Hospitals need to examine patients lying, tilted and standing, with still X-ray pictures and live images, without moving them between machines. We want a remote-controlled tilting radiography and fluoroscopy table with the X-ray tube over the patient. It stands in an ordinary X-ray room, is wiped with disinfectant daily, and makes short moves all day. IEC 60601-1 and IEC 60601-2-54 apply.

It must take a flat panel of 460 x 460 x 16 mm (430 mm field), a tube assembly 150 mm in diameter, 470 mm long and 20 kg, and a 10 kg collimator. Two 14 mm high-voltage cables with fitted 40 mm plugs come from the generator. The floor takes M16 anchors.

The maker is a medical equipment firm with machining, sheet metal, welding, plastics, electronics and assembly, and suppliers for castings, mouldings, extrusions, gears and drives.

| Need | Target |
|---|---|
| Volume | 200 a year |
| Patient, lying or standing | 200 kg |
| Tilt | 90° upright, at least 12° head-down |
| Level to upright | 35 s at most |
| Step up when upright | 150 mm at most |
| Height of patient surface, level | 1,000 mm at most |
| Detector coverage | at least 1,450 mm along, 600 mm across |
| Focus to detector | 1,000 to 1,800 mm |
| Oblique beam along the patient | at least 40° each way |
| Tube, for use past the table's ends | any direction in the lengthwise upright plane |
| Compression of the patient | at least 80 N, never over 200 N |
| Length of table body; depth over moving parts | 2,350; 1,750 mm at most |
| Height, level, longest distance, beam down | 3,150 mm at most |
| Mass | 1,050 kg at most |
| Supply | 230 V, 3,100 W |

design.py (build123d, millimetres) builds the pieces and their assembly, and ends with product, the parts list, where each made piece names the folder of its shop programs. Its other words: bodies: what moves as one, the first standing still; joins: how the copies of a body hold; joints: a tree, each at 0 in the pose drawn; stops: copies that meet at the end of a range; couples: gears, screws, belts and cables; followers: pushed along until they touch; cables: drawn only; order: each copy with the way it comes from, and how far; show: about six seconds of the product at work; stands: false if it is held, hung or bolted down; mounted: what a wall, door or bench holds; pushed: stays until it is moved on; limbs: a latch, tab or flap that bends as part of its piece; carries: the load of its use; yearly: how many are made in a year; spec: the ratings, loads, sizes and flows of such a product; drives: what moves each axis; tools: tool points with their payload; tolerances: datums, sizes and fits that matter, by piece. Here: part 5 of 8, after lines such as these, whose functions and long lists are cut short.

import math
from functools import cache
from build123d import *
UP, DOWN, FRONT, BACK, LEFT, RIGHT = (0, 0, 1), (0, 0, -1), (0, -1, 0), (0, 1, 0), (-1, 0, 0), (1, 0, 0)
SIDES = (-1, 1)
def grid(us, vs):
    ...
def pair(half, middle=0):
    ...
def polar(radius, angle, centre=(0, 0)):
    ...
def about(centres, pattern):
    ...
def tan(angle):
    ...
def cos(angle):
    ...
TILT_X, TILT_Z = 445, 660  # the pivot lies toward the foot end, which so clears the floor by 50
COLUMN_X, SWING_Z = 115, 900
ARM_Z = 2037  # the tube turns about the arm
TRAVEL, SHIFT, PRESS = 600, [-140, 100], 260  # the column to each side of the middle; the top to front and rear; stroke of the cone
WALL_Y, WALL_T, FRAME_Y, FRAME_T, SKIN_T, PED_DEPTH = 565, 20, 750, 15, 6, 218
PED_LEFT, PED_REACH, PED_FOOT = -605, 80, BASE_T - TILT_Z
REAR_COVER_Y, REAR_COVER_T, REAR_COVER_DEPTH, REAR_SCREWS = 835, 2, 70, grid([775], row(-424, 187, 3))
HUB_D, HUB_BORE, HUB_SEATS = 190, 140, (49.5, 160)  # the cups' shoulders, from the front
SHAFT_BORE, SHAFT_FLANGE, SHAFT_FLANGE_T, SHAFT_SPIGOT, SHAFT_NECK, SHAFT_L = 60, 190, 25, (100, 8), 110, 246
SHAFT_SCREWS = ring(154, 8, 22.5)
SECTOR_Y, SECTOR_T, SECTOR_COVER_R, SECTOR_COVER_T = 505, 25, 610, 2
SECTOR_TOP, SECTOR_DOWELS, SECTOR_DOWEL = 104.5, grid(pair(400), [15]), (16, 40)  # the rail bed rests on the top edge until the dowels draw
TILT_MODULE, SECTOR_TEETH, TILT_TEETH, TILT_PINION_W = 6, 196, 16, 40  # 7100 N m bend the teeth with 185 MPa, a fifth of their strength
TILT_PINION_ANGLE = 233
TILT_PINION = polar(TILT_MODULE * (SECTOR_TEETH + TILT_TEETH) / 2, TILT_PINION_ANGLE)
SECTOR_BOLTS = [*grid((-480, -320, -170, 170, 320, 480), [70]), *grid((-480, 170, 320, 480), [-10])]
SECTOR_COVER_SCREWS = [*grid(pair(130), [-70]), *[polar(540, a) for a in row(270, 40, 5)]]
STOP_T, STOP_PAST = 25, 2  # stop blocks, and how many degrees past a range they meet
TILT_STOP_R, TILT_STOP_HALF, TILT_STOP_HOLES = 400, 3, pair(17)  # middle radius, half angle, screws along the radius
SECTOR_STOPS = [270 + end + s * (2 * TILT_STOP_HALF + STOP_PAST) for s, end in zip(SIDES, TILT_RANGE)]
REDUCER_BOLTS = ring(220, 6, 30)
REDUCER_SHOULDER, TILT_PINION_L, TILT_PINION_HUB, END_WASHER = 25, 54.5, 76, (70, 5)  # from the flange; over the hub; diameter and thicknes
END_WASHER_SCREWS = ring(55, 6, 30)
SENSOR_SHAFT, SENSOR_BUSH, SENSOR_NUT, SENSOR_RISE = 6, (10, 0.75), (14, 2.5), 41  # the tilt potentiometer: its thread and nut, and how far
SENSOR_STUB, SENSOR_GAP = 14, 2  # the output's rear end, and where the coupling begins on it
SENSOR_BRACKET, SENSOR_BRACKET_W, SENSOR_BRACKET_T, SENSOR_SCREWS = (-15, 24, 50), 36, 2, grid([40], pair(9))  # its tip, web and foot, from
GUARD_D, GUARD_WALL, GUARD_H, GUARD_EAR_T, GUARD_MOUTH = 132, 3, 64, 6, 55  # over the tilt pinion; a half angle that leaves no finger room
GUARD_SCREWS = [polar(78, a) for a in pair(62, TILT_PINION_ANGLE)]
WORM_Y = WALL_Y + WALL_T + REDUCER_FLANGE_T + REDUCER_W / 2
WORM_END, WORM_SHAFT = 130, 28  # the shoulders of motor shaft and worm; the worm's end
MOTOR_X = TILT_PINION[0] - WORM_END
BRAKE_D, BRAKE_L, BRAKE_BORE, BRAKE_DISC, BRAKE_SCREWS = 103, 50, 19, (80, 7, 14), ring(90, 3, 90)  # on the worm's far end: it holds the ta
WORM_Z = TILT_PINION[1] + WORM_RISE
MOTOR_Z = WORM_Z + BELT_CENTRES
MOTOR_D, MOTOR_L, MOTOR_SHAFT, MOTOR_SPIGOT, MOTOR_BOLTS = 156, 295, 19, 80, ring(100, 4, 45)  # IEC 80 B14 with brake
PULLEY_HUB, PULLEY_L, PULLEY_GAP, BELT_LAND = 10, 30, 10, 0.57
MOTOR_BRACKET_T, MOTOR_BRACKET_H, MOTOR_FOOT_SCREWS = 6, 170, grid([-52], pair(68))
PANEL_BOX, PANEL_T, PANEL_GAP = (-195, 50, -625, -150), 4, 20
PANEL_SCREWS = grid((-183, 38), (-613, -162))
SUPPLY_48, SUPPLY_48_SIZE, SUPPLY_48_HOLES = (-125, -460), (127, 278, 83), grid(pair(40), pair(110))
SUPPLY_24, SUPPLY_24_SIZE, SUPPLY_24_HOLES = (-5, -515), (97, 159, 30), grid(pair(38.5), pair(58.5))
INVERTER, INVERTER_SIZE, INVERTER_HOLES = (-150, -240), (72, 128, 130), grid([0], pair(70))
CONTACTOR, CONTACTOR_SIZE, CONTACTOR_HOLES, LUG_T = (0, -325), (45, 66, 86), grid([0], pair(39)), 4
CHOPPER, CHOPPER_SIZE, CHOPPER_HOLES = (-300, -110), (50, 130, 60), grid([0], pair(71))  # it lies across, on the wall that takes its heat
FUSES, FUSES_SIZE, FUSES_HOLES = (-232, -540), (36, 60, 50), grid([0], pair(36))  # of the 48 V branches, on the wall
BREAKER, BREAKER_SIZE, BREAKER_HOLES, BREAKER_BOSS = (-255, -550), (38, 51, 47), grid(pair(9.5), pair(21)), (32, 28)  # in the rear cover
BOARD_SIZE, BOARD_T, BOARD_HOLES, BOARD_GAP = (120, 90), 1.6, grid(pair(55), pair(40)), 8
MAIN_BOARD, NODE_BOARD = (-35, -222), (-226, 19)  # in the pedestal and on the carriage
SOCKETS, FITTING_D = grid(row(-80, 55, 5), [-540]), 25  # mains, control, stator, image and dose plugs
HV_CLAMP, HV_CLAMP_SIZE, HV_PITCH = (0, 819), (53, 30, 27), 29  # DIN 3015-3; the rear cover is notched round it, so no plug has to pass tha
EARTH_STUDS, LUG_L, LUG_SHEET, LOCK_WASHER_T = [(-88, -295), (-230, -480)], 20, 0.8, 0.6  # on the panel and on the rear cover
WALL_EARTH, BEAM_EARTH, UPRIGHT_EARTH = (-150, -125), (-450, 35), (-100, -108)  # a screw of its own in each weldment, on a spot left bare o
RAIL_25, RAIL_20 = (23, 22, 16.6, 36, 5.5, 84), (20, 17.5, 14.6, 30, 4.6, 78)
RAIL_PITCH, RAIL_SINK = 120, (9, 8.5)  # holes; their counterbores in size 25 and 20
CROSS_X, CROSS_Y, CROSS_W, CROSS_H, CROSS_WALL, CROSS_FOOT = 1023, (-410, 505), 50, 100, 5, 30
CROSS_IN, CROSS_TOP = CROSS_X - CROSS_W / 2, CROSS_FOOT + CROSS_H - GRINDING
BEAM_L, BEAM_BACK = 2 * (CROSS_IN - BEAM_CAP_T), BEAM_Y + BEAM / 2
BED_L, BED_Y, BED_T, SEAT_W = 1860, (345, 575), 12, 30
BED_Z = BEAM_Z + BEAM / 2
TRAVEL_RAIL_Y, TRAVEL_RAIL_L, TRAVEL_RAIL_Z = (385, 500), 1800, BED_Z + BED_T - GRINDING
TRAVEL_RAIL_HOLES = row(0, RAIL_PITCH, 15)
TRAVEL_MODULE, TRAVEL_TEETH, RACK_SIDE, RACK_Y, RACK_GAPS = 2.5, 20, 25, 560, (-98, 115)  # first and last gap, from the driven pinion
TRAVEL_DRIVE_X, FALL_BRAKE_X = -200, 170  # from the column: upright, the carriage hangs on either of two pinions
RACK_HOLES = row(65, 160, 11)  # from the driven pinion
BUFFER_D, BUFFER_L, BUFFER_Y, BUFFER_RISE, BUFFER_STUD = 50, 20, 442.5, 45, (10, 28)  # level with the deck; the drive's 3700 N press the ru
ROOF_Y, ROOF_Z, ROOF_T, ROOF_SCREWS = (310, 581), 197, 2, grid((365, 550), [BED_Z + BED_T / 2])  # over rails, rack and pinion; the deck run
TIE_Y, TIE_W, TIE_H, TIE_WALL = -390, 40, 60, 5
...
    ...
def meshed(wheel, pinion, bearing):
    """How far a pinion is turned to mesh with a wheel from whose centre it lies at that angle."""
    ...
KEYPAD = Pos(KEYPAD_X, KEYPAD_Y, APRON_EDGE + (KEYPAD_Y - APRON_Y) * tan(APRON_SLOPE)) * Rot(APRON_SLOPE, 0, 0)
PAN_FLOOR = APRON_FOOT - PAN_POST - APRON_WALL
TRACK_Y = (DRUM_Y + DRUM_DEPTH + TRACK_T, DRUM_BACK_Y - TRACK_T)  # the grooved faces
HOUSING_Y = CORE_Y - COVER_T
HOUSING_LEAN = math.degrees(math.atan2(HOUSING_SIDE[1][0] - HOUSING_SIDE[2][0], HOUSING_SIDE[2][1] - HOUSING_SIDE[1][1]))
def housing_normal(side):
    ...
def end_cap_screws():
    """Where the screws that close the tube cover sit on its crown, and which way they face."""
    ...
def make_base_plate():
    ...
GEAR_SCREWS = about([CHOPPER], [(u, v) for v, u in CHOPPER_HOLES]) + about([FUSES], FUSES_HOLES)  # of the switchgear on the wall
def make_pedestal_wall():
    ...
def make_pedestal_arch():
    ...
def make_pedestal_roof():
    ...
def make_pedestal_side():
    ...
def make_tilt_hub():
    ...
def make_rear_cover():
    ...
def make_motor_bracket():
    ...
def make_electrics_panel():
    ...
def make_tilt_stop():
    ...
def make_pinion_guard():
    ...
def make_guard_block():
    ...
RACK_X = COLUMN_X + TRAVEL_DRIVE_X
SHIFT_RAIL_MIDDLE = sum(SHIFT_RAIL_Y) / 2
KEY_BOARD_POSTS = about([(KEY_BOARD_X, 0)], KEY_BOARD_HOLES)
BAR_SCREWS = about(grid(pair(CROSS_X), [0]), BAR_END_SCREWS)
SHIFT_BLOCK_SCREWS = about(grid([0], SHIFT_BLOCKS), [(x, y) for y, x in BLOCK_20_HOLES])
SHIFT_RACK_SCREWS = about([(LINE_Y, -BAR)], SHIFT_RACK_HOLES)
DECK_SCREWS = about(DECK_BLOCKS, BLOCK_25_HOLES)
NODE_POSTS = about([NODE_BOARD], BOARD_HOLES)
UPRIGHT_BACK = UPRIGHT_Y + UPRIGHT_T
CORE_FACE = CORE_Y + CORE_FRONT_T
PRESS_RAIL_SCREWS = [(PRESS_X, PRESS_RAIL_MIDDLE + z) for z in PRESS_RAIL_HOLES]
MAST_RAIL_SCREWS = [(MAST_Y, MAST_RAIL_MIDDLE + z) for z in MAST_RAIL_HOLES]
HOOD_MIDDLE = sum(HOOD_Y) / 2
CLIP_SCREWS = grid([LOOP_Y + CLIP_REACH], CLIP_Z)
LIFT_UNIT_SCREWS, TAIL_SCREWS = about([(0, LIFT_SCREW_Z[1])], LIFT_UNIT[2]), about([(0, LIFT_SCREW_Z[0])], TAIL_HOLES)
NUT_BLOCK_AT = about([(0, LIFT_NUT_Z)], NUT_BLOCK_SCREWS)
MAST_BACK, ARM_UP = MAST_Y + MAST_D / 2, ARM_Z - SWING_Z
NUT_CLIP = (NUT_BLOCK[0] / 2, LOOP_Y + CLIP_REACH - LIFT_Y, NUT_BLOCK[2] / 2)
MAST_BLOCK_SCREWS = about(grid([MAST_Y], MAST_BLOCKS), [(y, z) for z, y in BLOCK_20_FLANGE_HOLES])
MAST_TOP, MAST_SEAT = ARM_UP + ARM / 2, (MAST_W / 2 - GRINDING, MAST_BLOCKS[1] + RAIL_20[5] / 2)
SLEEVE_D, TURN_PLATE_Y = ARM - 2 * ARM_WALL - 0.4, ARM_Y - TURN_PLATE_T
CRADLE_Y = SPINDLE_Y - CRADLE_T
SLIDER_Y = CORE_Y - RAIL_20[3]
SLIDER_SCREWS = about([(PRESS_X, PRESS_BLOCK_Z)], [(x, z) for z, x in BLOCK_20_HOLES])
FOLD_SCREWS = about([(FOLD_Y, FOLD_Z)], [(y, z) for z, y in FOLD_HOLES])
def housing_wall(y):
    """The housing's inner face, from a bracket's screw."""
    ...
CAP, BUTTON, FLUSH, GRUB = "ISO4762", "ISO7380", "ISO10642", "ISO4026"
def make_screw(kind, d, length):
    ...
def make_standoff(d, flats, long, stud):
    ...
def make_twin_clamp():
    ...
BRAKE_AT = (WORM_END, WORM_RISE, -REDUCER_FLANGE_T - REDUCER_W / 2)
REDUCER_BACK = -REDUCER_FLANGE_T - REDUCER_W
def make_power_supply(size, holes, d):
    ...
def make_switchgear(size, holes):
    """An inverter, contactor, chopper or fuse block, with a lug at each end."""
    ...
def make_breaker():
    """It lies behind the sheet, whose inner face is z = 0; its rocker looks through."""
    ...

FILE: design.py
def make_xray_tube():
    with BuildPart() as tube:  # about the arm's axis
        with Locations(facing((0, 0, TUBE_Z), RIGHT)):
            barrel(TUBE_D, pair(TUBE_L / 2))
        fillet(tube.edges().filter_by(GeomType.CIRCLE), 12)
        for s, way in zip(SIDES, (LEFT, RIGHT)):  # three-pin 75 kV sockets
            with Locations(Pos(0, 0, TUBE_Z) * Rot(HORN_LEAN, 0, 0)):
                block((s * (HORN_X + 20), s * (HORN_X + 85)), pair(20), (0, HORN_R))
                with Locations(facing((s * HORN_X, 0, HORN_R), way)):
                    barrel(56, (0, 85))
                    barrel(38, (0, 15), Mode.SUBTRACT)
        barrel(COLLAR_D, (PORT_Z, TUBE_Z))  # beam port
        drill([(0, 0, PORT_Z)], DOWN, 40, 6)
        drill(at(PORT_SCREWS, z=PORT_Z), DOWN, 6, 10)
        drill(at(TUBE_DOWELS, y=TUBE_D / 2), BACK, TUBE_DOWEL[0] + 0.1, 10)  # locating holes
    return tube.part


COLLIMATOR_FACE = COLLIMATOR_Y - COLLIMATOR[1] / 2


def make_collimator():
    wide, deep, high = COLLIMATOR
    neck = PORT_Z - COLLAR_H - COLLIMATOR_TOP
    with BuildPart() as box:
        block(pair(wide / 2), (COLLIMATOR_FACE + 4, COLLIMATOR_FACE + deep), (-high, 0))
        fillet(box.edges().filter_by(Axis.Y), 3)
        barrel(COLLAR_D, (0, neck))
        groove = pair(3.05, neck + COLLAR_H - COLLAR_SET[0])
        for d, span in ((COLLAR_BORE - 0.1, (0, groove[0])), (COLLIMATOR_GROOVE, groove), (COLLAR_BORE - 0.1, (groove[1], neck + COLLAR_H - 2))):
            barrel(d, span)
        barrel(40, (0, neck + COLLAR_H), Mode.SUBTRACT)
        block(pair(80), pair(80), (-high, 3 - high), Mode.SUBTRACT)  # exit window
        for s in SIDES:  # accessory rails
            block((s * 88, s * 96), pair(92), (-high - 19, -high))
            block((s * 82, s * 96), pair(92), (-high - 19, -high - 16))
    return box.part


def make_tape_measure():
    with BuildPart() as tape:
        for border, high in ((0, 3), (8, 8)):
            with BuildSketch(Plane.YZ):
                window(*[(low + border, top - border) for low, top in (TAPE_Y, TAPE_Z)], 4, Mode.ADD)
            extrude(amount=high, dir=LEFT)
    return tape.part


def make_collimator_plug():
    long = COLLIMATOR_PLUG[1] - COLLIMATOR_FACE - COLLIMATOR[1]
    with BuildPart() as plug:
        turn([(0, -long), (7, -long), (7, -16), (8, -16), (8, 0, 4), (0, 0)])
    return plug.part


def make_collimator_panel():
    wide, _, high = COLLIMATOR
    with BuildPart() as panel:
        with BuildSketch():
            window(pair(wide / 2), (-high, 0), 3, Mode.ADD)
        extrude(amount=4)
        with Locations(at(COLLIMATOR_KEYS, z=4)):
            Cylinder(6, 1.5, align=LOW)
    return panel.part


def make_collimator_display():
    with BuildPart() as display:
        block(pair(42), (-56, -6), (0, 1))
    return display.part


def make_collimator_knob():
    with BuildPart() as knob:
        turn([(0, 0), (17, 0), (17, 3), (13, 4), (12, 18, 2), (0, 18)])
        with PolarLocations(14, 10):
            barrel(4, (4, 18), Mode.SUBTRACT)
    return knob.part


# ======== Where the links lie

PEDESTAL, TABLE, TOP, COLUMN, HEAD = Pos(TILT_X, 0, TILT_Z), Pos(0, 0, TILT_Z), Pos(0, 0, TOP_Z), Pos(COLUMN_X, 0, SWING_Z), Pos(COLUMN_X, 0, ARM_Z)


def seats(frame, points, way):
    return [frame * facing(p, way) for p in points]


def each(piece, places):
    return [place * piece for place in places]


def spot(place, *point):
    """A point of a link or piece, in the product."""
    return [round(v, 3) for v in (place * Pos(*point)).position]


def heading(place):
    return [round(b - a, 4) for a, b in zip(place.position, (place * Pos(0, 0, 1)).position)]


ENDS, EDGES, FACES = list(zip(SIDES, (LEFT, RIGHT))), list(zip(SIDES, (FRONT, BACK))), list(zip(SIDES, (DOWN, UP)))
WALL_BACK, SECTOR_BACK = WALL_Y + WALL_T, SECTOR_Y + SECTOR_T
PANEL_Y = WALL_BACK + PANEL_GAP
PANEL_FACE = PANEL_Y + PANEL_T
REDUCER = PEDESTAL * facing((TILT_PINION[0], WALL_BACK, TILT_PINION[1]), FRONT)
TILT_OUTPUT = REDUCER * Rot(0, 0, meshed(SECTOR_TEETH, TILT_TEETH, TILT_PINION_ANGLE))
SENSOR_SEAT = REDUCER * facing((0, 0, REDUCER_BACK), DOWN)
TILT_SENSOR, SENSOR_COUPLING = [SENSOR_SEAT * Pos(0, 0, z) for z in (SENSOR_RISE, SENSOR_GAP)]
WORM, TILT_MOTOR = [PEDESTAL * facing((MOTOR_X, WORM_Y, z), LEFT) for z in (WORM_Z, MOTOR_Z)]
WORM_BRAKE = REDUCER * facing(BRAKE_AT, RIGHT)
TAPERS = [PEDESTAL * facing((0, WALL_Y + y, 0), way) for y, (_, way) in zip(HUB_SEATS, EDGES)]
TRAVEL_RAILS = seats(TABLE, at(grid([0], TRAVEL_RAIL_Y), z=TRAVEL_RAIL_Z), UP)
SHIFT_RAILS = [TABLE * Pos(x, SHIFT_RAIL_MIDDLE, CROSS_TOP) * Rot(0, 0, 90) for x in pair(CROSS_X)]
SHIFT_MOTOR = TABLE * facing((SHIFT_MOTOR_X, LINE_Y, LINE_Z), RIGHT)
BUFFER_X = TRAVEL + DECK_L / 2 + WIPER_T + BUFFER_L
PAD = TABLE * KEYPAD
KEY_BOARD_Z = KEYPAD_T - BOARD_GAP
STOP_BUTTON = PAD * Pos(STOP_BUTTON_X, 0, KEYPAD_T + FOIL_T)
SHOES = [TOP * Pos(SHOE_X, 0, 0) * Rot(0, 0, a) for a in (180, 0)]
LATCHES = [shoe * facing((0, SHOE_OUT, LATCH_Z), BACK) for shoe in SHOES]
TRAVEL_MOTOR, TRAVEL_BRAKE = seats(COLUMN, at((TRAVEL_DRIVE, FALL_BRAKE), y=UPRIGHT_BACK), FRONT)
BRAKE_SHAFT = TRAVEL_BRAKE * Rot(0, 0, math.degrees((TRAVEL_DRIVE_X - FALL_BRAKE_X) / (TRAVEL_MODULE * TRAVEL_TEETH / 2)))
SWING_MOTOR = COLUMN * facing((SWING_DRIVE[0], CORE_FACE, SWING_DRIVE[1]), FRONT)
SWING_OUTPUT = SWING_MOTOR * Rot(0, 0, meshed(ARC_TEETH, SWING_TEETH, SWING_ANGLE))
SLEW = COLUMN * facing((0, UPRIGHT_BACK - SLEW_RECESS, 0), BACK)
CHAIN_LINK = COLUMN * facing((CHAIN_END[0], DRUM_BACK_Y + DRUM_BACK_T, CHAIN_END[1]), BACK)
MAIN, NODE = [link * facing((x, y + BOARD_GAP, z), BACK) for link, (x, z), y in ((PEDESTAL, MAIN_BOARD, PANEL_FACE), (COLUMN, NODE_BOARD, UPRIGHT_BACK))]
EARTHS = [PEDESTAL * facing((x, y, z), way) for (x, z), y, way in zip(EARTH_STUDS, (PANEL_FACE, REAR_COVER_Y - REAR_COVER_T), (BACK, FRONT))]
EARTHS += [link * facing((x, y, z), BACK) for link, (x, z), y in ((PEDESTAL, WALL_EARTH, WALL_BACK), (TABLE, BEAM_EARTH, BEAM_BACK), (COLUMN, UPRIGHT_EARTH, UPRIGHT_BACK))]
LUG_WAYS = (25, -25), (0, 60), (0, -90, -145), (0,), (180,)  # how the ring terminals lie on each earth point
LUGS = [place * Pos(0, 0, LOCK_WASHER_T + layer * LUG_SHEET) * Rot(0, 0, a) for place, ways in zip(EARTHS, LUG_WAYS) for layer, a in enumerate(ways)]
EARTH_TOPS = [place * Pos(0, 0, LOCK_WASHER_T + len(ways) * LUG_SHEET) for place, ways in zip(EARTHS, LUG_WAYS)]
TILT_STOPS = [PEDESTAL * facing((0, WALL_Y, 0), FRONT) * Rot(0, 0, 270), *[PEDESTAL * facing((0, SECTOR_BACK, 0), BACK) * Rot(0, 0, -a) for a in SECTOR_STOPS]]
SWING_STOPS = [*[COLUMN * facing((0, UPRIGHT_BACK, 0), BACK) * Rot(0, 0, -a) for a in UPRIGHT_STOPS], COLUMN * facing((0, CORE_Y, 0), FRONT) * Rot(0, 0, 90)]
BREAKER_SEAT = PEDESTAL * facing((BREAKER[0], REAR_COVER_Y - REAR_COVER_T, BREAKER[1]), BACK)
SOCKET_SEATS = seats(PEDESTAL, at(SOCKETS, y=REAR_COVER_Y), BACK)
SHIFT_GUARDS = [TABLE * Plane((-s * (CROSS_IN - BUSH_PLATE_T), LINE_Y, LINE_Z), x_dir=(0, s, 0), z_dir=way).location for s, way in ENDS[::-1]]
FAN_SEAT = HEAD * facing((FAN[0], CRADLE_Y, FAN[1]), FRONT)
DETECTOR_BOX = COLUMN * Pos(0, 0, TRAY_Z)
GRID_FRONT = DETECTOR_BOX * Pos(0, -TRAY / 2, 0)
CORE_IN, CORE_REAR = CORE_W / 2 - CORE_SIDE_T, CORE_BACK_Y + CORE_BACK_T
LIFT, PRESS_DRIVE = COLUMN * Pos(0, LIFT_Y, LIFT_SCREW_Z[1]), COLUMN * Pos(*PRESS_SCREW, PRESS_SCREW_Z[1])
LIFT_NUT, PRESS_NUT = COLUMN * Pos(0, LIFT_Y, LIFT_NUT_Z), COLUMN * Pos(*PRESS_SCREW, SHELF_Z) * Rot(0, 0, 90) * Rot(180, 0, 0)

CLIPS = [*seats(COLUMN, at(CLIP_SCREWS, x=-CORE_IN), RIGHT), LIFT_NUT * facing(NUT_CLIP, RIGHT)]
SHOULDER, ELBOW = [COLUMN * Pos(0, FOLD_Y, z) for z in (FOLD_Z, ELBOW_Z)]


def along_link(pivot, x, angle=0):
    """A place on the shoulder's or the elbow's axis; unturned, its x points down the parked link."""
    return pivot * facing((x, 0, 0), RIGHT) * Rot(0, 0, angle - 90)


def catch_seat(side, angle, lead, y, radius):
    """On the flat at the end of a hood or shutter; lead is the way in which that flat runs on."""
    return COLUMN * Rot(0, side * angle, 0) * Pos((side * lead - 1) * CATCH[0] / 2, y, radius)


FOLD_MOTOR, FOLD_OUTPUT = [along_link(SHOULDER, HANGER_X + SLIDER_T, a) for a in (180, 0)]
SLIDER_SEATS = seats(COLUMN, at(SLIDER_SCREWS, y=SLIDER_Y - SLIDER_T), FRONT)
LINK, LEVER = along_link(SHOULDER, LINK_X - LINK_T), along_link(ELBOW, LEVER_X, 180 + LEVER_LEAN)
RECESS = COLUMN * Pos(0, HOUSING_SIDE[1][0] - (KEYHOLE_Z - HOUSING_SIDE[1][1]) * tan(HOUSING_LEAN) + HOUSING_WALL / cos(HOUSING_LEAN), KEYHOLE_Z) * Rot(90 + HOUSING_LEAN, 0, 0)
SHUTTER_CATCHES = [catch_seat(s, SHUTTER_SPAN[0], -1, TRACK_Y[1] - 2, SHUTTER_R - COVER_T - CATCH[1]) * Rot(90, 0, 0) for s in SIDES]
HOOD_CATCHES = [catch_seat(s, HOOD_END, 1, HOOD_Y[1] - CATCH[1] / 2, HOOD_R - COVER_T - CATCH[2]) for s in SIDES]
HOUSING_FEET = [COLUMN * Pos(x, HOUSING_Y, z) * Rot(0, 180 * (x < 0), 0) for x, z in HOUSING_BRACKETS]
BRACKET_FACE = facing((housing_wall(HOUSING_SCREW_Y), HOUSING_SCREW_Y - HOUSING_Y, 0), housing_normal(1))
TURN_MOTOR, TURN_GEAR = HEAD * facing((TURN_X, ARM_Y, 0), FRONT), HEAD * facing((0, TURN_GEAR_Y + TURN_GEAR_T, 0), FRONT)
TURN_OUTPUT = TURN_MOTOR * Rot(0, 0, meshed(*TURN_TEETH, 0))
STOP_RING = HEAD * facing((0, STOP_RING_Y, 0), BACK)
SHELL = HEAD * Pos(0, SHELL_Y, 0)
SHELL_SCREWS = [SHELL * facing(*screw) for screw in end_cap_screws()]
COLLIMATOR_FRONT = HEAD * facing((0, COLLIMATOR_FACE + 4, COLLIMATOR_TOP), FRONT)


def rail_on(point, way):
    """An upright rail or block whose underside lies on that point."""
    return COLUMN * Plane(point, x_dir=UP, z_dir=way).location


# ======== Screws and the order of assembly
# Screws in the drives, guides, stops, latches and the tube's mount go in with thread locker

SCREWS, SCREWED = {}, {}  # by name: size and places; by body: copies


def copies(name, last=1, first=1):
    return [f"{name}-{k}" for k in range(first, last + 1)]


def put(what, way, travel):
    return {"put": what if isinstance(what, list) else [what], "from": list(way), "travel": travel}


def first(*what):
    return {"put": list(what)}


def group(name, way, travel, *steps):
    return [{"group": name, "steps": list(steps)}, put("@" + name, way, travel)]


def drive(body, kind, d, length, places, white=False):
    """One step: screws of one size that go in from one side."""
    name = f"{'Cover screw' if white else {CAP: 'Cap screw', BUTTON: 'Button screw', FLUSH: 'Countersunk screw', GRUB: 'Set screw'}[kind]} M{d}x{length}"
    known = SCREWS.setdefault(name, ((kind, d, length), []))[1]
    new = copies(name, len(known) + len(places), len(known) + 1)
    known += places
    SCREWED.setdefault(body, []).extend(new)
    return put(new, heading(places[0]), length + 2)


def fitted(name):
    size, places = SCREWS[name]
    return each(make_screw(*size), places)


def set_screw(body, hub, radius, z):
    return drive(body, GRUB, 6, 8, seats(hub, [(0, radius + 8, z)], BACK))


def board_screws(body, frame, points, y):
    return drive(body, BUTTON, 3, 6, seats(frame, at(points, y=y + BOARD_GAP + BOARD_T), BACK))


def earthing(k, body=None):
    """A toothed washer and ring terminals on bare metal: on a stud with a nut, or under a screw in that body."""
    way, before = heading(EARTHS[k - 1]), sum(map(len, LUG_WAYS[:k - 1]))
    stack = [put(name, way, 15) for name in (f"Earth lock washer-{k}", *copies("Earth lug", before + len(LUG_WAYS[k - 1]), before + 1))]
    return [*stack, drive(body, BUTTON, 5, 10, [EARTH_TOPS[k - 1]])] if body else [put(f"Earth stud-{k}", [-v for v in way], 20), *stack, put(f"Earth nut-{k}", way, 15)]


def stop_blocks(names, body, places, radii):
    return [put(names, heading(places[0]), 20), drive(body, FLUSH, 10, 40, [place * Pos(r, 0, STOP_T) for place in places for r in radii])]


TILT_STOP_RADII = [TILT_STOP_R + r for r in TILT_STOP_HOLES]


def screw_drive(name, body, place, screw, unit, motor, length, *key):
    """Bearing unit, lock nut, coupling and gear motor on a ball screw."""
    return [put([f"{name} support-1", f"{name} support race-1"], UP, 70), put(f"{name} lock nut-1", UP, 70), *key, put(f"{name} coupling-1", UP, 50), put([f"{name} motor-1", f"{name} motor shaft-1"], UP, 30),
            drive(body, CAP, motor[4], length, seats(place, at(motor[3], z=unit[1] + MOTOR_FLANGE_T), UP)),
            drive(name.lower() + " screw", GRUB, 4, 6, seats(place * Pos(0, 0, screw[2] + 4), at(grid([0], COUPLING_SCREWS), y=-screw[3] / 2 - 6), FRONT))]


PEDESTAL_STEPS = [
    first("Base plate-1"), put(["Pedestal wall-1", "Pedestal arch-1"], UP, 30), put("Tilt hub-1", FRONT, PED_DEPTH + 10), put("Pedestal roof-1", (-0.707, 0, 0.707), 60), put("Pedestal side-1", RIGHT, 40), put("Guard block-1", FRONT, 20),
    *stop_blocks("Tilt stop-1", "base", TILT_STOPS[:1], TILT_STOP_RADII), put(copies("Limit switch", 2), BACK, 40), put(copies("Switch nut", 2), BACK, 20), *earthing(3, "base"),
    put(["Brake chopper-1", "Fuse block-1"], BACK, 220), drive("base", BUTTON, 4, 12, seats(PEDESTAL, at(GEAR_SCREWS, y=WALL_BACK + LUG_T), BACK)),
    *group("reducer", BACK, 300, first("Reducer case-1", "Reducer output-1", "Reducer worm-1"), put("Sensor coupling-1", BACK, 20),
           *group("tilt sensor", BACK, 30, first("Sensor bracket-1"), put(["Tilt sensor-1", "Tilt sensor shaft-1"], BACK, 30), put("Sensor nut-1", FRONT, 25)),
           drive("base", BUTTON, 5, 10, seats(SENSOR_SEAT, at(SENSOR_SCREWS, z=SENSOR_BRACKET_T), UP)),
           drive("tilt pinion", GRUB, 4, 6, seats(SENSOR_COUPLING, at(grid([0], COUPLING_SCREWS), y=-SENSOR_SHAFT / 2 - 6), FRONT)), put("Worm pulley-1", LEFT, 45),
           set_screw("worm", WORM, WORM_SHAFT / 2, PULLEY_GAP + PULLEY_HUB / 2),
           put(["Worm brake-1", "Worm brake rotor-1"], RIGHT, 35), drive("base", CAP, 5, 60, seats(WORM_BRAKE, at(BRAKE_SCREWS, z=BRAKE_L), UP))),
    drive("base", CAP, 12, 35, seats(REDUCER, at(REDUCER_BOLTS, z=WALL_T), UP)),
    put("Tilt pinion-1", FRONT, 60), put("End washer-1", FRONT, 20), drive("tilt pinion", FLUSH, 5, 12, seats(TILT_OUTPUT, at(END_WASHER_SCREWS, z=REDUCER_SHOULDER + TILT_PINION_L + END_WASHER[1]), UP)),
    drive("tilt pinion", CAP, 16, 35, [REDUCER * Pos(0, 0, REDUCER_SHOULDER + TILT_PINION_L + END_WASHER[1])]),
    put("Pinion guard-1", FRONT, 90), drive("base", BUTTON, 5, 16, seats(REDUCER, at(GUARD_SCREWS, z=WALL_T + GUARD_EAR_T), UP)),
    *group("tilt motor", BACK, 220, first("Tilt motor-1", "Tilt rotor-1"), put("Motor bracket-1", LEFT, 50), drive("base", CAP, 6, 16, seats(TILT_MOTOR, at(MOTOR_BOLTS, z=MOTOR_BRACKET_T), UP)),
           put("Motor pulley-1", LEFT, 45), set_screw("tilt rotor", TILT_MOTOR, MOTOR_SHAFT / 2, PULLEY_GAP + PULLEY_HUB / 2)),
    drive("base", CAP, 8, 16, seats(PEDESTAL, at(about([(MOTOR_X, MOTOR_Z)], MOTOR_FOOT_SCREWS), y=WALL_BACK + MOTOR_BRACKET_T), BACK)),
    {"put": ["Tilt belt-1"], "in_place": "wound"},
    put(copies("Panel standoff", 4), BACK, 20),
    *group("electrics", BACK, 220, first("Electrics panel-1"), *earthing(1), put(["Servo supply-1", "Control supply-1", "Inverter-1", "Contactor-1", *copies("Board standoff", 4)], BACK, 20), put("Control board-1", BACK, 20),
           drive("base", BUTTON, 4, 8, seats(PEDESTAL, at(about([SUPPLY_48], SUPPLY_48_HOLES), y=PANEL_Y), FRONT)),
           drive("base", BUTTON, 3, 8, seats(PEDESTAL, at(about([SUPPLY_24], SUPPLY_24_HOLES), y=PANEL_Y), FRONT)),
           drive("base", BUTTON, 4, 8, seats(PEDESTAL, at(about([INVERTER], INVERTER_HOLES) + about([CONTACTOR], CONTACTOR_HOLES), y=PANEL_FACE + LUG_T), BACK)),
           board_screws("base", PEDESTAL, about([MAIN_BOARD], BOARD_HOLES), PANEL_FACE)),
    drive("base", BUTTON, 5, 10, seats(PEDESTAL, at(PANEL_SCREWS, y=PANEL_FACE), BACK)),
    put(["Taper cup-1", "Taper cone-1"], FRONT, 60), put(["Taper cup-2", "Taper cone-2"], BACK, 70), put("Shaft seal-1", FRONT, 20),
    *group("sector", FRONT, SHAFT_L, first("Sector-1"), put("Tilt shaft-1", BACK, 30), drive("table", FLUSH, 12, 45, seats(PEDESTAL, at(SHAFT_SCREWS, y=SECTOR_BACK + SHAFT_FLANGE_T), BACK)),
           *stop_blocks(copies("Tilt stop", 3, 2), "table", TILT_STOPS[1:], TILT_STOP_RADII),
           *group("sector cover", FRONT, 20, first("Sector cover-1"), put(copies("Sector standoff", len(SECTOR_COVER_SCREWS)), FRONT, 15)),
           drive("table", BUTTON, 5, 30, seats(PEDESTAL, at(SECTOR_COVER_SCREWS, y=SECTOR_BACK), BACK))),
    put("Tilt lock nut-1", BACK, 40), put("Twin clamp-1", UP, 20), drive("base", CAP, 8, 35, seats(PEDESTAL, at([HV_CLAMP], z=PED_FOOT + HV_CLAMP_SIZE[2]), UP))]

FRAME_STEPS = [
    *group("frame", UP, 200, first("Beam-1"), *[put(f"Beam cap-{k + 1}", way, 20) for k, (_, way) in enumerate(ENDS)], put("Cross arm-1", LEFT, 20), put("Tie-1", FRONT, 60), put("Cross arm-2", RIGHT, 20),
           put(copies("Pan bearer", len(BEARER_X)), DOWN, 80), put(["Sector pad-1", *copies("Outrigger", 2)], BACK, 20),
           put(["Rail bed-1", "Chain trough-1"], UP, 20), put([*copies("Buffer plate", 2), *copies("Shift stop", 2), *copies("Apron rib", len(RIB_X)), "Travel rack-1"], UP, 20),
           drive("table", CAP, 8, 20, seats(TABLE, at(about([(RACK_X, RACK_Y)], grid(RACK_HOLES, [0])), z=BED_Z), DOWN)),
           put(copies("Travel rail", 2), UP, 20), drive("table", CAP, 6, 20, [s for rail in TRAVEL_RAILS for s in seats(rail, at(grid(TRAVEL_RAIL_HOLES, [0]), z=RAIL_25[1] - RAIL_SINK[0]), UP)]),
           *[{"put": copies("Travel block", k + 2, k + 1), "path": [[s * (TRAVEL_RAIL_L / 2 + 50) - COLUMN_X - DECK_BLOCKS[k][0], 0, 0], [0, 0, 60]]} for k, s in zip((0, 2), SIDES)],
           put("Buffer-1", RIGHT, 35), put("Buffer-2", LEFT, 35),
           put(copies("Shift rail", 2), UP, 20), drive("table", CAP, 5, 16, [s for rail in SHIFT_RAILS for s in seats(rail, at(grid(SHIFT_RAIL_HOLES, [0]), z=RAIL_20[1] - RAIL_SINK[1]), UP)])),
    put("Beam grommet-1", FRONT, 10), put(copies("Large grommet", 2), BACK, 10), *earthing(4, "table"),
    put(copies("Sector dowel", 2), BACK, SECTOR_DOWEL[1] + 5), drive("table", CAP, 14, 40, seats(PEDESTAL, at(SECTOR_BOLTS, y=SECTOR_BACK), BACK)),
    *group("line shaft", UP, 150, first("Line shaft-1"), put(["Shift motor-1", "Shift motor output-1"], LEFT, 160), put("Torque arm-1", LEFT, 100),
           drive("table", BUTTON, 5, 12, seats(SHIFT_MOTOR, at(WORM_HOLES, z=-TORQUE_ARM_T), DOWN)),
           *[put(f"{name}-{k + 1}", way, 60) for name in ("Shift pinion", "Shim pack", "Line bush", "Bush plate") for k, (_, way) in enumerate(ENDS)], put(copies("Spring pin", 3), UP, 35)),
    *[drive("table", CAP, 5, 20, seats(TABLE, at(about([(LINE_Y, LINE_Z)], BUSH_PLATE_SCREWS), x=-s * (CROSS_IN - BUSH_PLATE_T)), way)) for s, way in ENDS],
    *[step for k, guard in enumerate(SHIFT_GUARDS) for step in ({"put": [f"Shift guard-{k + 1}"], "path": [[10 * v for v in heading(guard)], [0, 0, -120]]},
                                                               drive("table", BUTTON, 4, 40, seats(guard, at(SHIFT_GUARD_SCREWS, z=SHIFT_GUARD[3]), UP)))],
    drive("table", BUTTON, 5, 10, seats(TABLE, at(about([(SHIFT_MOTOR_X, LINE_Y)], TORQUE_ARM_SCREWS), z=CROSS_FOOT + TIE_H + TORQUE_ARM_T), UP))]

CARRIAGE_STEPS = [
    *group("carriage", UP, 150, first("Upright-1"), put("Deck-1", FRONT, 20), put(copies("Detector fork", 2), UP, 60),
           put(["Swing arc-1", *copies("Drum post", 2), *copies("Limit switch", 4, 3), *copies("Board standoff", 8, 5)], BACK, 40), put(["Slew outer ring-1", "Slew inner ring-1"], BACK, 40),
           put(copies("Switch nut", 4, 3), BACK, 40), *stop_blocks(copies("Swing stop", 2), "carriage", SWING_STOPS[:2], SWING_STOP_RADII), *earthing(5, "carriage"), put(copies("Arc dowel", 2), BACK, ARC_DOWEL[1] + 5),
           drive("carriage", FLUSH, 8, 40, seats(COLUMN, at(ARC_SCREWS, y=UPRIGHT_BACK + ARC_T), BACK)), drive("carriage", CAP, 8, 35, seats(SLEW, at(SLEW_OUTER, z=SLEW_W - SLEW_SINK), UP)),
           drive("carriage", FLUSH, 8, 35, seats(COLUMN, at(POSTS, y=UPRIGHT_Y), FRONT)), put("Control board-2", BACK, 20), board_screws("carriage", COLUMN, NODE_POSTS, UPRIGHT_BACK)),
    drive("carriage", CAP, 8, 30, seats(COLUMN, at(DECK_SCREWS, z=DECK_Z + DECK_T), UP)),
    *[step for k, (s, way) in enumerate(ENDS) for step in (put(f"Deck wiper-{k + 1}", way, 20), drive("carriage", BUTTON, 5, 20, seats(COLUMN, at(WIPER_SCREWS, x=s * (DECK_L / 2 + WIPER_T)), way)))],
    *group("travel drive", BACK, 90, first("Travel motor-1", "Travel motor output-1"), put("Travel pinion-1", FRONT, 70), set_screw("travel pinion", TRAVEL_MOTOR, GEARBOX_SHAFT / 2, PINION_SEAT + PINION_SET)),
    *group("fall brake", BACK, 90, first("Fall brake-1", "Fall brake shaft-1"), put("Travel pinion-2", FRONT, 70), set_screw("brake pinion", BRAKE_SHAFT, GEARBOX_SHAFT / 2, PINION_SEAT + PINION_SET)),
    drive("carriage", CAP, 8, 25, [seat for unit in (TRAVEL_MOTOR, TRAVEL_BRAKE) for seat in seats(unit, at(GEARBOX_HOLES, z=-GEARBOX_FLANGE_T), DOWN)]),
    *group("detector", UP, 60, first("Detector tray-1"), put("Tray grommet-1", BACK, 10), put("Beam stop-1", UP, 50), put("Flat panel-1", UP, 50), drive("carriage", BUTTON, 4, 10, seats(DETECTOR_BOX, at(DETECTOR_HOLES, z=0), DOWN)),
           *group("chamber holder", UP, 50, first("Detector guide-1"), put("Ion chamber-1", RIGHT, 20), put("Detector guide-2", RIGHT, 20)),
           put("Detector lid-1", UP, 20), drive("carriage", BUTTON, 4, 10, seats(DETECTOR_BOX, at(LID_SCREWS, z=TRAY_H + TRAY_T), UP))),
    *[drive("carriage", BUTTON, 5, 20, seats(COLUMN, at(TRAY_SCREWS, x=s * (TRAY / 2 + FORK_T)), way)) for s, way in ENDS],
    *group("grid", FRONT, TRAY + 10, first("Grid handle-1"), put(copies("Magnet", 2), BACK, 10), put("Grid-1", BACK, 15))]


def mast_stops(k):
    return [drive("column", BUTTON, 8, 25, seats(COLUMN, [(s * CORE_W / 2, *MAST_STOPS[k])], way)) for s, way in ENDS]


COLUMN_STEPS = [
    put("Slew spigot-1", BACK, 30),
    *group("core", BACK, 45, first("Core front-1"), put(["Core side-1", "Right core side-1"], BACK, 20), put(copies("Loop guide", 2), BACK, 80), *stop_blocks("Swing stop-3", "column", SWING_STOPS[2:], SWING_STOP_RADII),
           *group("swing drive", BACK, 70, first("Swing motor-1", "Swing motor output-1"), put("Swing pinion-1", FRONT, 50), set_screw("swing pinion", SWING_OUTPUT, SWING_SHAFT / 2, SWING_SEAT + PINION_SET)),
           drive("column", FLUSH, 8, 30, seats(SWING_MOTOR, at(SWING_HOLES, z=CORE_FRONT_T), UP))),
    drive("column", FLUSH, 8, 35, seats(COLUMN, at(SLEW_INNER, y=CORE_FACE), BACK)),
    *[{"put": [f"Mast rail-{k + 1}"], "path": [[-s * (LOOP_GUIDE[0] + 2), 0, 0], [0, 180, 0]]} for k, s in enumerate(SIDES)],
    *[drive("column", CAP, 6, 16, seats(COLUMN, at(MAST_RAIL_SCREWS, x=s * CORE_W / 2), way)) for s, way in ENDS], *(LOW_STOPS := mast_stops(0)),
    put(copies("Cable clip", 2), RIGHT, 20), drive("column", BUTTON, 5, 10, [clip * Pos(0, 0, 2 * CLIP_T) for clip in CLIPS[:2]]),
    *group("mast", UP, CORE_TOP, first("Mast-1"), put("Tube arm-1", FRONT, 20), put("Turn plate-1", FRONT, 20), put("Mast cap-1", UP, 20),
           *[put(f"Arm oval-{k + 1}", way, 20) for k, (_, way) in enumerate(ENDS)],
           *[put(copies(name, 2 * k + 2, 2 * k + 1), way, 20) for name in ("Mast shim", "Mast block") for k, (_, way) in enumerate(ENDS)],
           *[drive("mast", CAP, 5, 16, seats(COLUMN, at(MAST_BLOCK_SCREWS, x=s * (MAST_SEAT[0] + MAST_SHIM[2] + 10)), way)) for s, way in ENDS]),
    *(HIGH_STOPS := mast_stops(1)),
    *group("lift drive", BACK, 120, first("Lift screw-1", "Lift nut-1", "Safety nut-1"), put("Nut block-1", UP, LIFT_SCREW_Z[1]), drive("mast", CAP, 6, 25, seats(LIFT_NUT, at(NUT_20[5], z=-NUT_20[3] - SAFETY_NUT[3]), DOWN)),
           *screw_drive("Lift", "column", LIFT, BALL_20, LIFT_UNIT, LIFT_MOTOR, 16, put("Lift key-1", RIGHT, 8)), put(["Tail block-1", "Tail race-1"], DOWN, 30), put("Drive plate-1", BACK, 20),
           drive("column", FLUSH, 6, 16, seats(COLUMN, at(LIFT_UNIT_SCREWS, y=CORE_REAR), BACK)), drive("column", CAP, 6, 40, seats(COLUMN, at(TAIL_SCREWS, y=CORE_BACK_Y - TAIL_FOOT), FRONT)),
           put("Column grommet-1", BACK, 10), put("Cable clip-3", RIGHT, 20), drive("mast", BUTTON, 5, 10, [CLIPS[2] * Pos(0, 0, 2 * CLIP_T)])),
    drive("column", FLUSH, 6, 20, seats(COLUMN, at(CORE_SCREWS, y=CORE_REAR), BACK)), drive("mast", CAP, 5, 50, seats(COLUMN, at(NUT_BLOCK_AT, y=MAST_BACK + NUT_BLOCK_GRIP), BACK)),
    *[step for k, (_, way) in enumerate(ENDS) for step in group(f"hood {k + 1}", way, 30, first(f"Hood-{k + 1}"), put(f"Shutter catch-{k + 3}", BACK, 20))],
    *[drive("column", BUTTON, 4, 8, seats(COLUMN, at(about([(HOOD_MIDDLE, 0)], HOOD_SCREWS), x=s * (CORE_W / 2 + COVER_T)), way)) for s, way in ENDS],
    *group("back cover", BACK, 150, first("Column back-1"), put(copies("Column strip", 2), FRONT, 30)),
    drive("column", BUTTON, 4, 8, seats(COLUMN, at(BACK_COVER_SCREWS, y=CORE_REAR + COVER_T), BACK), True),
    put(copies("Cover spacer", 3), FRONT, 20), {"group": "foot cover", "steps": [first("Foot cover-1"), put("Speaker cup-1", FRONT, 40), put(["Speaker-1", "Front track-1"], BACK, 20)]},
    {"put": ["@foot cover"], "path": [[0, -3.5, 0], [0, 0, 150], [0, -100, 0]]},
    drive("carriage", BUTTON, 4, 16, seats(COLUMN, at(DRUM_SCREWS, y=DRUM_Y), FRONT), True),
    *[step for k in (1, 2) for step in group(f"shutter {k}", BACK, 250, first(f"Shutter-{k}"), put(f"Shutter catch-{k}", BACK, 20))],
    *group("drum back", BACK, 250, first("Drum back-1"), put(copies("Drum cheek", 2), FRONT, 20), put("Rear track-1", FRONT, 250), put(["Chain end-1", *copies("Drum grommet", 3)], BACK, 20),
           drive("carriage", BUTTON, 5, 8, seats(CHAIN_LINK, at(CHAIN_HOLES, z=-DRUM_BACK_T), DOWN))),
    drive("carriage", BUTTON, 8, 20, seats(COLUMN, at(POSTS, y=DRUM_BACK_Y + DRUM_BACK_T), BACK)),
    put("Drag chain-1", UP, 320), drive("table", BUTTON, 5, 10, seats(TABLE, at(about([(CHAIN_ENDS[0], CHAIN_Y)], CHAIN_HOLES), z=OUTRIGGER_TOP), DOWN)),
    {"group": "drive roof", "steps": [first("Drive roof-1"), put(copies("Roof stiffener", 2), DOWN, 100)]}, {"put": ["@drive roof"], "path": [[0, 0, 105], [0, -300, 0]]},

    *[drive("table", BUTTON, 5, 10, seats(TABLE, at(ROOF_SCREWS, x=s * (BED_L / 2 + ROOF_T)), way)) for s, way in ENDS],
    *group("front cover", FRONT, 90, first("Column front-1"), put(copies("Clinch nut", 4), RIGHT, 10)),
    put("Column cap-1", BACK, 220), drive("column", BUTTON, 4, 12, seats(COLUMN, at(CAP_SCREWS, z=CORE_TOP + CAP_T), UP), True),
    put("Cup holder-1", LEFT, 30), drive("column", BUTTON, 4, 16, seats(COLUMN, at(HOLDER_SCREWS, x=-COLUMN_W / 2 - HOLDER_TAB), LEFT), True)]

PRESS_STEPS = [
    put("Limit switch-5", FRONT, 20), put("Switch nut-5", FRONT, 30),
    put("Press rail-1", FRONT, 20), drive("column", CAP, 5, 20, seats(COLUMN, at(PRESS_RAIL_SCREWS, y=CORE_Y - RAIL_20[1] + RAIL_SINK[1]), FRONT)), put("Press block-1", UP, PRESS + RAIL_20[5] + 2),
    PRESS_STOP_SCREWS := drive("column", CAP, 8, 12, seats(COLUMN, at(PRESS_STOPS, y=CORE_Y), FRONT)),
    *[step for k, foot in enumerate(HOUSING_FEET) for step in group(f"bracket {k + 1}", FRONT, 20, first(f"Housing bracket-{k + 1}"), put(f"Clinch nut-{k + 5}", [-v for v in heading(foot * BRACKET_FACE)], 5))],
    drive("column", BUTTON, 5, 16, seats(COLUMN, at(HOUSING_BRACKETS, y=HOUSING_Y - COVER_T), FRONT)),
    *group("press drive", FRONT, 40, first("Press slider-1"), put("Fixed sprocket-1", LEFT, 20), put("Shoulder bush-1", LEFT, 25),
           put(["Fold motor-1", "Fold motor output-1"], RIGHT, 50), drive("slider", BUTTON, 5, 16, seats(COLUMN, at(FOLD_SCREWS, x=HANGER_X), LEFT)), put("Chain case-1", LEFT, 40),
           *group("elbow", RIGHT, 30, first("Fold lever-1"), put("Elbow sprocket-1", LEFT, 20), put("Elbow bush-1", LEFT, 30)), {"put": ["Fold chain-1"], "in_place": "wound"},
           *group("link", LEFT, 50, first("Fold link-1"), put("Elbow pin-1", RIGHT, 20), put("Shim pack-3", RIGHT, 40)),
           put("Lever washer-1", LEFT, 10), drive("link", BUTTON, 5, 12, [LINK * facing((0, 0, -1), DOWN)]),
           put("Elbow washer-1", RIGHT, 10), drive("link", BUTTON, ELBOW_PIN[2], 12, [along_link(ELBOW, ELBOW_END + ELBOW_WASHER[1])]), drive("link", BUTTON, 4, 30, seats(LINK, at(CASE_SCREWS, z=LINK_T + CASE_H), UP)),
           put(["Press screw-1", "Press nut-1"], UP, 40), drive("slider", CAP, 4, 12, seats(PRESS_NUT, at(NUT_12[5], z=-NUT_12[3]), DOWN)), *screw_drive("Press", "column", PRESS_DRIVE, BALL_12, PRESS_UNIT, PRESS_MOTOR, 12)),
    put(copies("Slider washer", 4), FRONT, 10), drive("slider", CAP, 5, 14, [seat * Pos(0, 0, SLIDER_WASHER[1]) for seat in SLIDER_SEATS]),
    drive("column", CAP, 5, 20, seats(COLUMN, at(PRESS_UNIT_SCREWS, y=HOUSING_Y - UNIT_FOOT), FRONT)),
    *group("housing", FRONT, 320, first("Compression housing-1"), put("Cone recess-1", BACK, 200)),
    *[drive("column", BUTTON, 4, 8, [foot * BRACKET_FACE * Pos(0, 0, HOUSING_WALL) for foot in feet], True) for feet in (HOUSING_FEET[:2], HOUSING_FEET[2:])],
    *group("cone arm", heading(LEVER * Rot(0, 90, 0)), LEVER_L, first("Cone arm-1"), put("Cone-1", UP, 30)),
    drive("cone", BUTTON, 5, 30, seats(LEVER, at(grid(LEVER_SCREWS, [0]), z=-LEVER_X - CONE_ARM_T / 2), DOWN), True)]

HEAD_STEPS = [
    put("Arm grommet-1", RIGHT, 10),
    *group("turn drive", BACK, 45, first("Turn motor-1", "Turn motor output-1"), put("Turn pinion-1", FRONT, 35), set_screw("turn pinion", TURN_OUTPUT, TURN_SHAFT / 2, TURN_SEAT + PINION_SET)),
    drive("mast", CAP, 5, 12, seats(TURN_MOTOR, at(TURN_HOLES, z=TURN_PLATE_T), UP)),
    put("Turn hood-1", RIGHT, 70), drive("mast", BUTTON, 4, 8, seats(HEAD, at(TURN_HOOD_SCREWS, x=ARM / 2 + TURN_HOOD_FOOT[1]), RIGHT), True),
    *group("turn bearing", FRONT, SPINDLE_END - SLEEVE_Y, first("Turn sleeve-1"), put(["Front bearing outer ring-1", "Front bearing inner ring-1"], FRONT, 20), put(["Rear bearing outer ring-1", "Rear bearing inner ring-1"], BACK, 20),
           *group("spindle", FRONT, SPINDLE_END - SPINDLE_Y, first("Turn spindle-1"), put("Turn gear-1", BACK, SPINDLE_END - SPINDLE_Y), drive("head", FLUSH, 5, 20, seats(TURN_GEAR, at(TURN_GEAR_SCREWS, z=0), DOWN))),
           put("Circlip-1", BACK, 50), put("Stop pin-1", RIGHT, 15), put("Stop ring-1", BACK, 35), put("Circlip-2", BACK, 15)),
    *[drive("mast", FLUSH, 6, 12, seats(HEAD, at(grid([0], SLEEVE_SCREWS), z=s * ARM / 2), way)) for s, way in FACES],
    TURN_STOP := drive("mast", BUTTON, 8, 10, seats(HEAD, [(0, STOP_RING_Y, ARM / 2)], UP), True), put(copies("Spindle dowel", 2), FRONT, 20),
    put("Turn case-1", FRONT, 90), drive("mast", BUTTON, 4, 40, seats(HEAD, at(TURN_CASE_SCREWS, y=TURN_PLATE_Y - TURN_CASE_H), FRONT), True),
    *group("cradle", FRONT, 60, first("Cradle-1"), put(copies("Tube saddle", 2), FRONT, 20), put(copies("Tube dowel", 2), BACK, TUBE_DOWEL[1] + 5),
           drive("head", BUTTON, 8, 30, seats(HEAD, at(grid(pair(SADDLE_X), SADDLE_SCREWS), y=SPINDLE_Y), BACK)),
           put(["Fan frame-1", "Fan rotor-1", "Fan leads-1"], FRONT, 20), *[put(copies("Fan nut", 2 * k + 2, 2 * k + 1), way, 12) for k, (_, way) in enumerate(FACES)],
           drive("head", FLUSH, 4, 20, seats(FAN_SEAT, at(FAN_HOLES, z=-CRADLE_T), DOWN)),
           put(copies("Shell spacer", 4), BACK, 20), put("Rear shell-1", BACK, 150), drive("head", BUTTON, 5, 30, seats(SHELL, at(CRADLE_SCREWS, y=SKIRT[1]), BACK), True)),
    drive("head", CAP, 6, 20, seats(HEAD, at(SPINDLE_SCREWS, y=CRADLE_Y), FRONT)),
    *group("tube", FRONT, 300, first("X-ray tube-1"), put("Collimator collar-1", DOWN, 20), drive("head", CAP, 6, 20, seats(HEAD, at(PORT_SCREWS, z=PORT_Z - COLLAR_H + 10), DOWN)),
           put(["Collimator-1", "Tape measure-1", "Collimator plug-1", "Collimator panel-1", "Collimator display-1", *copies("Collimator knob", 2)], DOWN, 30),
           *[drive("head", GRUB, 6, 20, seats(HEAD, [(*polar(COLLIMATOR_GROOVE / 2 + 20, a), PORT_Z - COLLAR_SET[0])], (*polar(1, a), 0))) for a in COLLAR_SET[1]]),
    put(copies("Tube clamp", 2), FRONT, 90), drive("head", CAP, 6, 30, seats(HEAD, at(grid(pair(SADDLE_X), pair(CLAMP_EARS, TUBE_Z)), y=-CLAMP_EAR_T), FRONT)),
    *group("front shell", FRONT, 260, first("Front shell-1"), *[step for k, screw in enumerate(SHELL_SCREWS) for step in group(f"end cap {k + 1}", BACK, 130, first(f"Tube end cap-{k + 1}"), put(f"Insert-{k + 1}", heading(screw), 10))]),
    *[drive("head", BUTTON, 4, 8, [screw], True) for screw in SHELL_SCREWS]]

# The head-end bar's four M6 screws are left slack until the top has been run from stop to stop; at each stop one pair stands clear of the frame, and is tightened from below
TOP_STEPS = [
    *group("top", FRONT, TOP_W + 60, first("Top panel-1"),
           *[step for k, (_, way) in enumerate(EDGES) for step in group(f"rail {k + 1}", way, 25, first(f"Top rail-{k + 1}"), put(copies("Rail core", 2 * k + 2, 2 * k + 1), RIGHT, TOP_L))],
           *[step for k, x in enumerate(pair(CROSS_X)) for step in group(f"bar {k + 1}", DOWN, 20, first(f"Top bar-{k + 1}"), put(copies("Shift block", 2 * k + 2, 2 * k + 1), DOWN, 20),
                                                                        drive("top", CAP, 5, 20, seats(TOP, at(about([(x, 0)], SHIFT_BLOCK_SCREWS), z=-BAR_SINK), UP)))],
           drive("top", CAP, 6, 25, seats(TOP, at(BAR_SCREWS, z=BAR_SINK - BAR), DOWN)),
           *[put(f"Top end-{k + 1}", way, 20) for k, (_, way) in enumerate(ENDS)],
           *[drive("top", FLUSH, 4, 12, seats(TOP, at(grid(pair(RAIL_END_SCREW[0]), RAIL_END_SCREW[1:]), x=s * TOP_L / 2), way), True) for s, way in ENDS]),
    *(SHIFT_FRONT_STOPS := [drive("table", CAP, 8, 30, seats(TABLE, at(about([(LINE_Y, LINE_Z)], [SHIFT_STOP]), x=-s * (CROSS_IN - BUSH_PLATE_T)), way)) for s, way in ENDS]),
    {"put": copies("Shift rack", 2), "path": [[0, 0, 10], [0, -TOP_W / 2, 0]]},
    *[drive("top", CAP, 6, 50, seats(TOP, at(SHIFT_RACK_SCREWS, x=-s * (CROSS_X - BAR / 2 - SHIFT_RACK[0])), way)) for s, way in ENDS],
    put("Head bar cover-1", LEFT, 170), put("Foot bar cover-1", RIGHT, 170), *[drive("top", BUTTON, 4, 8, seats(TOP, at(BAR_COVER_SCREWS, x=s * TOP_L / 2), way), True) for s, way in ENDS],
    *group("footrest", RIGHT, SHOE_L + 20, first("Footboard-1"), put(copies("Footrest shoe", 2), DOWN, 60), put(copies("Gusset", 2), LEFT, 20), put("Tread-1", LEFT, 20), put("Foot back-1", RIGHT, 20)),
    *[step for k, (shoe, (s, way)) in enumerate(zip(SHOES, EDGES)) for step in (
        put(f"Latch pin-{k + 1}", way, 25), {"put": [f"Latch leaf-{k + 1}"], "path": [[-s * LEAF_KEYHOLE, 0, 0], [0, s * 20, 0]]},
        drive("footrest", BUTTON, 4, 8, seats(shoe, at(grid(LEAF_SCREWS, [LATCH_Z]), y=SHOE_OUT + LEAF_T), BACK), True))]]

COVER_STEPS = [
    *[step for k, (name, way) in enumerate((("Left", LEFT), ("Right", RIGHT))) for step in (put(f"{name} end cover-1", way, 60), put(f"End bumper-{k + 1}", way, 10))],
    *group("apron", FRONT, 220, first("Apron-1"), put(copies("Apron bracket", 4), BACK, 170), put("Front bumper-1", FRONT, 220), put("Keypad bezel-1", heading(PAD), 20),
           *group("keypad", heading(PAD), 40, first("Keypad plate-1"), put(copies("Keypad standoff", 6), heading(PAD), 15), put("Keypad foil-1", heading(PAD), 10), put(["Stop button-1", "Stop button head-1"], heading(PAD), 15),
                  *[put(name, [-v for v in heading(PAD)], 15) for name in ("Stop button nut-1", "Stop button contacts-1")],
                  *group("keys", [-v for v in heading(PAD)], 15, first("Keypad board-1"), put(copies("Key", len(KEYS)), heading(PAD), 10)),
                  drive("table", BUTTON, 3, 6, seats(PAD, at(KEY_BOARD_POSTS, z=KEY_BOARD_Z - BOARD_T), DOWN)))),
    *[put(f"Seam strip-{k + 1}", way, 10) for k, (_, way) in enumerate(ENDS)],
    put(copies("Pan standoff", len(PAN_POSTS)), DOWN, 15), put("Belly pan-1", DOWN, 50), drive("table", BUTTON, 5, 10, seats(TABLE, at(PAN_POSTS, z=PAN_FLOOR), DOWN)),
    *group("rear cover", BACK, 90, first("Rear cover-1"), *earthing(2), put("Breaker-1", FRONT, 15), drive("base", BUTTON, 3, 6, seats(BREAKER_SEAT, at(BREAKER_HOLES, z=REAR_COVER_T), UP)),
           put([f"{name} socket-1" for name in ("Mains", "Control", "Stator", "Image", "Dose")], BACK, 15), put(copies("Fitting nut", len(SOCKETS)), FRONT, 15)),
    *[drive("base", BUTTON, 5, 8, seats(PEDESTAL, at(REAR_SCREWS, x=x), way), True) for x, way in ((PED_LEFT - REAR_COVER_T, LEFT), (PED_REACH + REAR_COVER_T, RIGHT))]]


if __name__ == "__main__":
    assembly = Compound(children=[
        PEDESTAL * Pos(0, 0, -TILT_Z) * make_base_plate(),  # Base plate-1
        PEDESTAL * Pos(0, WALL_Y, 0) * make_pedestal_wall(),  # Pedestal wall-1
        PEDESTAL * Pos(0, FRAME_Y, 0) * make_pedestal_arch(),  # Pedestal arch-1
        PEDESTAL * Pos(0, WALL_Y, 0) * make_pedestal_roof(),  # Pedestal roof-1
        PEDESTAL * Pos(PED_REACH, WALL_Y, 0) * make_pedestal_side(),  # Pedestal side-1
        PEDESTAL * facing((0, WALL_Y, 0), BACK) * make_tilt_hub(),  # Tilt hub-1
        PEDESTAL * Pos(0, REAR_COVER_Y, 0) * make_rear_cover(),  # Rear cover-1
        PEDESTAL * Pos(MOTOR_X, WALL_BACK, MOTOR_Z) * make_motor_bracket(),  # Motor bracket-1
        PEDESTAL * Pos(0, PANEL_Y, 0) * make_electrics_panel(),  # Electrics panel-1
        *each(make_tilt_stop(), TILT_STOPS),  # Tilt stop
        REDUCER * Pos(0, 0, WALL_T) * make_pinion_guard(),  # Pinion guard-1
        REDUCER * Pos(0, 0, WALL_T) * make_guard_block(),  # Guard block-1
        PEDESTAL * facing((CHOPPER[0], WALL_BACK, CHOPPER[1]), BACK) * Rot(0, 0, 90) * make_switchgear(CHOPPER_SIZE, CHOPPER_HOLES),  # Brake chopper-1
        BREAKER_SEAT * make_breaker(),  # Breaker-1
        PEDESTAL * facing((FUSES[0], WALL_BACK, FUSES[1]), BACK) * make_switchgear(FUSES_SIZE, FUSES_HOLES),  # Fuse block-1
        PEDESTAL * Pos(*HV_CLAMP, PED_FOOT) * make_twin_clamp(),  # Twin clamp-1
        *each(make_standoff(5, 8, PANEL_GAP, 8), seats(PEDESTAL, at(PANEL_SCREWS, y=WALL_BACK), BACK)),  # Panel standoff
        PEDESTAL * facing((SUPPLY_48[0], PANEL_FACE, SUPPLY_48[1]), BACK) * make_power_supply(SUPPLY_48_SIZE, SUPPLY_48_HOLES, 4),  # Servo supply-1
        PEDESTAL * facing((SUPPLY_24[0], PANEL_FACE, SUPPLY_24[1]), BACK) * make_power_supply(SUPPLY_24_SIZE, SUPPLY_24_HOLES, 3),  # Control supply-1
